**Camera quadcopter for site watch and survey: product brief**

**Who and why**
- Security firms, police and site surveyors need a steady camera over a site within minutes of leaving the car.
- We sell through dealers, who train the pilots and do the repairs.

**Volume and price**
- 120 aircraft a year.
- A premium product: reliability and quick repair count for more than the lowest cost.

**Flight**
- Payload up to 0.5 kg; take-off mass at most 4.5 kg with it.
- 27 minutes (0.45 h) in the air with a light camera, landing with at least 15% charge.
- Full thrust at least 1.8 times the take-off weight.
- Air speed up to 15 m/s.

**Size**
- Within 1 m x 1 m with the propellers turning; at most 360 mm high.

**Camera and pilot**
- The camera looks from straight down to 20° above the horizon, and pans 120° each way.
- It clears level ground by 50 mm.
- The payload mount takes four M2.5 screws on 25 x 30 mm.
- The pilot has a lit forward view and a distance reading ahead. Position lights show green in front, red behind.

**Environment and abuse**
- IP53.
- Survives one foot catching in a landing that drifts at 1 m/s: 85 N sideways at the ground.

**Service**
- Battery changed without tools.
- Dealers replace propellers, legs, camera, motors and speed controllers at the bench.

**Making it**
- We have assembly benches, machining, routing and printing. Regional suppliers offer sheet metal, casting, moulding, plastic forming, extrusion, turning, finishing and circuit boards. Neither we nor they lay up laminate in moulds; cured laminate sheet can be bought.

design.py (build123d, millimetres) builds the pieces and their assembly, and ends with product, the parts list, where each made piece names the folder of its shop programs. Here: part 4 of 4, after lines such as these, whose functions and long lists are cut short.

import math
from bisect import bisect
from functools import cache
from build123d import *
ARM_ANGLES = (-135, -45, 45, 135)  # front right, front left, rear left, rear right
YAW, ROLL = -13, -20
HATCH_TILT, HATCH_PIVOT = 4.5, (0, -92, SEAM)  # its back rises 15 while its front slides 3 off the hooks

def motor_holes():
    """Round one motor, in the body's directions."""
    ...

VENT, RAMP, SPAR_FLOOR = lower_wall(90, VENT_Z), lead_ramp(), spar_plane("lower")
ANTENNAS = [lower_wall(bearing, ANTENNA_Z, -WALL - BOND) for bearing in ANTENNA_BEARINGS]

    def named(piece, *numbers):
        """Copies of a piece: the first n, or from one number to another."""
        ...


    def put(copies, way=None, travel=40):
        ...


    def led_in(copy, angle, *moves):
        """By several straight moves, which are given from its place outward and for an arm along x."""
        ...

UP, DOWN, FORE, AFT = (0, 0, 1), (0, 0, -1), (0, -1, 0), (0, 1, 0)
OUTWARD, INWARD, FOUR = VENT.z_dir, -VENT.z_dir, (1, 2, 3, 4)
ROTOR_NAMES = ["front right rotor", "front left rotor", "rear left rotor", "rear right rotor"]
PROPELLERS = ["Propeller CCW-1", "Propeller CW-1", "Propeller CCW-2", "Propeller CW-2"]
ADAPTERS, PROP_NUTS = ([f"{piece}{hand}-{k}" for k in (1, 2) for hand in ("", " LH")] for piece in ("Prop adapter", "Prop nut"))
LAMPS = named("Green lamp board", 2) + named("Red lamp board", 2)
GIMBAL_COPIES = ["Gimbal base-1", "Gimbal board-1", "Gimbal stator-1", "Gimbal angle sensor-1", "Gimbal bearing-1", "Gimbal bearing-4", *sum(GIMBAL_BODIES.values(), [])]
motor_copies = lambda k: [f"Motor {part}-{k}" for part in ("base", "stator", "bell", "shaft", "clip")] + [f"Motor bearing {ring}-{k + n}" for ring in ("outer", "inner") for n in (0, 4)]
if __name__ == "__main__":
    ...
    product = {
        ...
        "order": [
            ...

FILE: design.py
            {"group": "belly", "steps": [put("Belly plate-1"), put(named("Press nut", 4), UP, 10)]},
            put("@belly", UP, 80), put("Grommet-1", DOWN, 10), put("Buzzer-1", UP, 80),
            put(named("Deck block", 4), UP, 80), put(named("Insert", 4), UP, 10), put(named("Root block", 4) + named("Pod cradle", 4), UP), put(named("Spar", 4), UP),

            *({"group": f"leg plate {k}", "steps": [put(f"Leg plate-{k}"), put(named("Leg nut", 2 * k - 1, 2 * k), UP, 10)]} for k in FOUR),
            *(put(f"@leg plate {k}", UP, 20) for k in FOUR),
            # the frame is bonded up in the open lower shell, in a jig that holds the four mounts level
            *({"group": f"conduit {k}", "steps": [put(f"Conduit-{k}"), led_in(f"Motor mount-{k}", a, (30, 0, 0)), led_in(f"Bulkhead-{k}", a, (-30, 0, 0))]} for k, a in zip(FOUR, ARM_ANGLES)),
            *(put(f"@conduit {k}", UP) for k in FOUR), put("Centre plate-1", UP, 20), put(named("Spar cap", 4), UP, 30),
            *(put(copy, -wall.z_dir, 10) for copy, wall in zip(named("Antenna", 2), ANTENNAS)),
            {"group": "fan", "steps": [put("Fan seat-1"), put(named("Insert", 7, 8), INWARD, 10), put(named("Insert", 9, 10), OUTWARD, 10), put("Fan-1", INWARD, 15), put(named("Fan screw", 2), INWARD, 20)]},
            put("@fan", INWARD, 20), put("Filter-1", OUTWARD, 10), put("Louvre-1", OUTWARD, 10), put(named("Louvre screw", 2), OUTWARD, 12),
            put("Nose seat-1", FORE), put("Lead bush-3", FORE, 20), put(["Nose camera-1", "Nose camera lens-1", *named("Nose lamp", 2)], FORE),
            *({"put": copies, "path": [[0, 35, 0], [0, 0, 70]]} for copies in (named("Sealing washer", 17, 18) + named("Sealing lip", 17, 18), named("Nose screw", 2))),
            put(named("Belly screw", 4), DOWN, 30), put(named("Board spacer", 4), UP, 25),
            {"group": "gimbal mount", "steps": [
                put("Gimbal plate-1"), put(named("Damper", 4), DOWN, 15), put(named("Drop pin", 2), UP, 25), put(named("Mount screw", 4), DOWN, 15), put(named("Short spacer", 4), UP, 15)]},
            put("@gimbal mount", DOWN), put("Power board-1", UP, 80), put(named("Lock nut", 4), UP, 15),
            {"group": "top", "steps": [
                put("Upper shell-1"), put(named("Hatch hook", 2), DOWN, 30),
                *(put(f"Motor grommet-{k}", RAMP.z_dir.rotate(Axis.Z, a), 10) for k, a in zip(FOUR, ARM_ANGLES)),
                put("Sensor pad-1", FORE, 20), put(named("Sensor insert", 2), FORE, 10), put("Catch pad-1", AFT, 20), put(named("Insert", 5, 6), AFT, 10), put("GNSS shelf-1", (-1, 0, 0), 20),
                put("Lead bush-1", FORE, 10), put("Lead bush-2", (-1, 0, 0), 10)]},
            put("@top", UP),
            # each motor's screws, with their seals on, go in by the lamp's opening; there its leads are fed into the conduit, and their plugs are soldered on in the bay
            *(put(motor_copies(k), UP) for k in FOUR),
            *({"group": f"motor screw {k}", "steps": [put(f"Motor screw-{k}"), put([f"Sealing washer-{k}", f"Sealing lip-{k}"], UP, 12)]} for k in range(1, 17)),
            *(led_in(f"@motor screw {k}", 0, (0, 0, -11), (-x / 2, -y / 2, 0), (0, 0, -35)) for k, (x, y) in enumerate(4 * motor_holes(), 1)),
            # a speed controller goes in, and comes out, by the bay
            *(led_in(f"{piece}-{k}", a, SPAR_FLOOR.x_dir * -60, (0, 0, 80)) for piece in ("Thermal pad", "Speed controller") for k, a in zip(FOUR, ARM_ANGLES)),
            {"put": named("Cable tie", 4), "in_place": "tied"},
            *(led_in(f"Supply connector-{k}", a, (-20, 0, 0), (0, 0, 90)) for k, a in zip(FOUR, ARM_ANGLES)),
            *(led_in(f"Phase connector-{3 * k + n}", a, SPAR_FLOOR.x_dir * -40, (0, 0, 80)) for n in (-2, -1, 0) for k, a in zip(FOUR, ARM_ANGLES)),
            *({"group": f"lamp {k}", "steps": [put(f"Lamp lens-{k}"), put(board, UP, 10), put(f"Lens O-ring-{k}", UP, 10)]} for k, board in zip(FOUR, LAMPS)),
            *(put(f"@lamp {k}", DOWN, 15) for k in FOUR),
            put(named("Leg socket", 4), DOWN, 50), put(named("Socket washer", 8), DOWN, 30), put(named("Socket screw", 8), DOWN, 30), put(named("Leg tube", 4), DOWN), put(named("Foot", 4), DOWN, 20),
            {"group": "avionics", "steps": [
                put("Deck-1"), put(["Autopilot-1", "Radio air unit-1"], UP), put(named("Deck screw", 8), DOWN, 10), put(named("Long screw", 4), DOWN, 15),
                put(named("Short spacer", 5, 8), UP, 15), put(["Converter board 5V-1", "Converter board 12V-1"], UP, 20), put(named("Small lock nut", 4), UP, 10)]},
            put("@avionics", UP, 100), put(named("Tray post", 4), UP, 100),
            # every lead is plugged in while the sockets of autopilot and radio lie open; the tray follows, and the leads of the battery's socket slide into its notch
            put(["GNSS receiver-1", *named("GNSS light", 2)], UP), put(named("GNSS screw", 2), DOWN, 10),
            put(["Range sensor-1", *named("Range sensor lens", 2)], FORE, 15), put(named("Sensor screw", 2), FORE, 10),
            put(GIMBAL_COPIES, DOWN, 20), put(named("Drop pin ring", 2), DOWN, 10), put("Gimbal plug-1", AFT, 10),
            {"group": "tray", "steps": [put("Battery tray-1"), put(named("Press nut", 5, 6), DOWN, 10)]},
            put("@tray", UP, 70), put(named("Battery fence", 2), UP, 60), put(named("Tray screw", 4), UP, 15),
            put("Socket stand-1", UP, 60), put("Battery socket-1", UP, 50), put(named("Plug screw", 2), UP, 30),
            put("Hatch catch-1", AFT, 15), put(named("Catch screw", 2), AFT, 12),
            put("Battery-1", UP, 70), {"put": named("Battery strap", 2), "in_place": "threaded"}, put("Battery plug-1", UP, 15), put("Hatch gasket-1", UP, 10),
            {"group": "lid frame", "steps": [put("Hatch frame-1"), put(named("Outlet screen", 4), UP, 10)]},
            {"group": "lid", "steps": [put("Hatch-1"), put("@lid frame", DOWN, 25), put("Hatch keeper-1", AFT, 15)]},
            {**put("@lid", UP, 50), "turn": {"at": list(HATCH_PIVOT), "axis": [1, 0, 0], "angle": HATCH_TILT}},
            put(ADAPTERS, UP, 10), put(named("Adapter screw", 8), UP, 35), put(named("Prop collar", 4), UP, 30), put(PROPELLERS, UP, 20),
            put(named("Prop washer", 4), UP, 15), put(named("Lock washer", 4), UP, 15), put(PROP_NUTS, UP, 15),
        ],
        "show": [
            {"move": {**{name: 700 * (-1) ** k for k, name in enumerate(ROTOR_NAMES)}, "gimbal yaw": -YAW, "gimbal roll": -ROLL}, "seconds": 1.2, "steady": True},
            {"light": True, "move": {**{name: 1750 * (-1) ** k for k, name in enumerate(ROTOR_NAMES)}, "gimbal yaw": 90, "gimbal pitch": -35}, "seconds": 1.5, "steady": True},
            {"move": {**{name: 3150 * (-1) ** k for k, name in enumerate(ROTOR_NAMES)}, "gimbal yaw": -70, "gimbal roll": 35, "gimbal pitch": -50}, "seconds": 2, "steady": True},
            {"move": {**{name: 4200 * (-1) ** k for k, name in enumerate(ROTOR_NAMES)}, "gimbal yaw": -YAW, "gimbal roll": -ROLL, "gimbal pitch": -90}, "seconds": 1.5, "steady": True},
        ],
        "spec": {
            "size": [None, None, 322],
            "grams": 4100,
            "volts": 21.6, "watts": 500, "ip": 53, "run_hours": 0.45,
            "loads": [*({"on": f"Motor base-{k}", "newtons": 24, "way": [0, 0, 1]} for k in FOUR),  # full thrust
                      {"on": "Foot-1", "newtons": 85, "way": [0, 1, 0]}],  # a foot that catches in a drift of 1 m/s
        },
    }
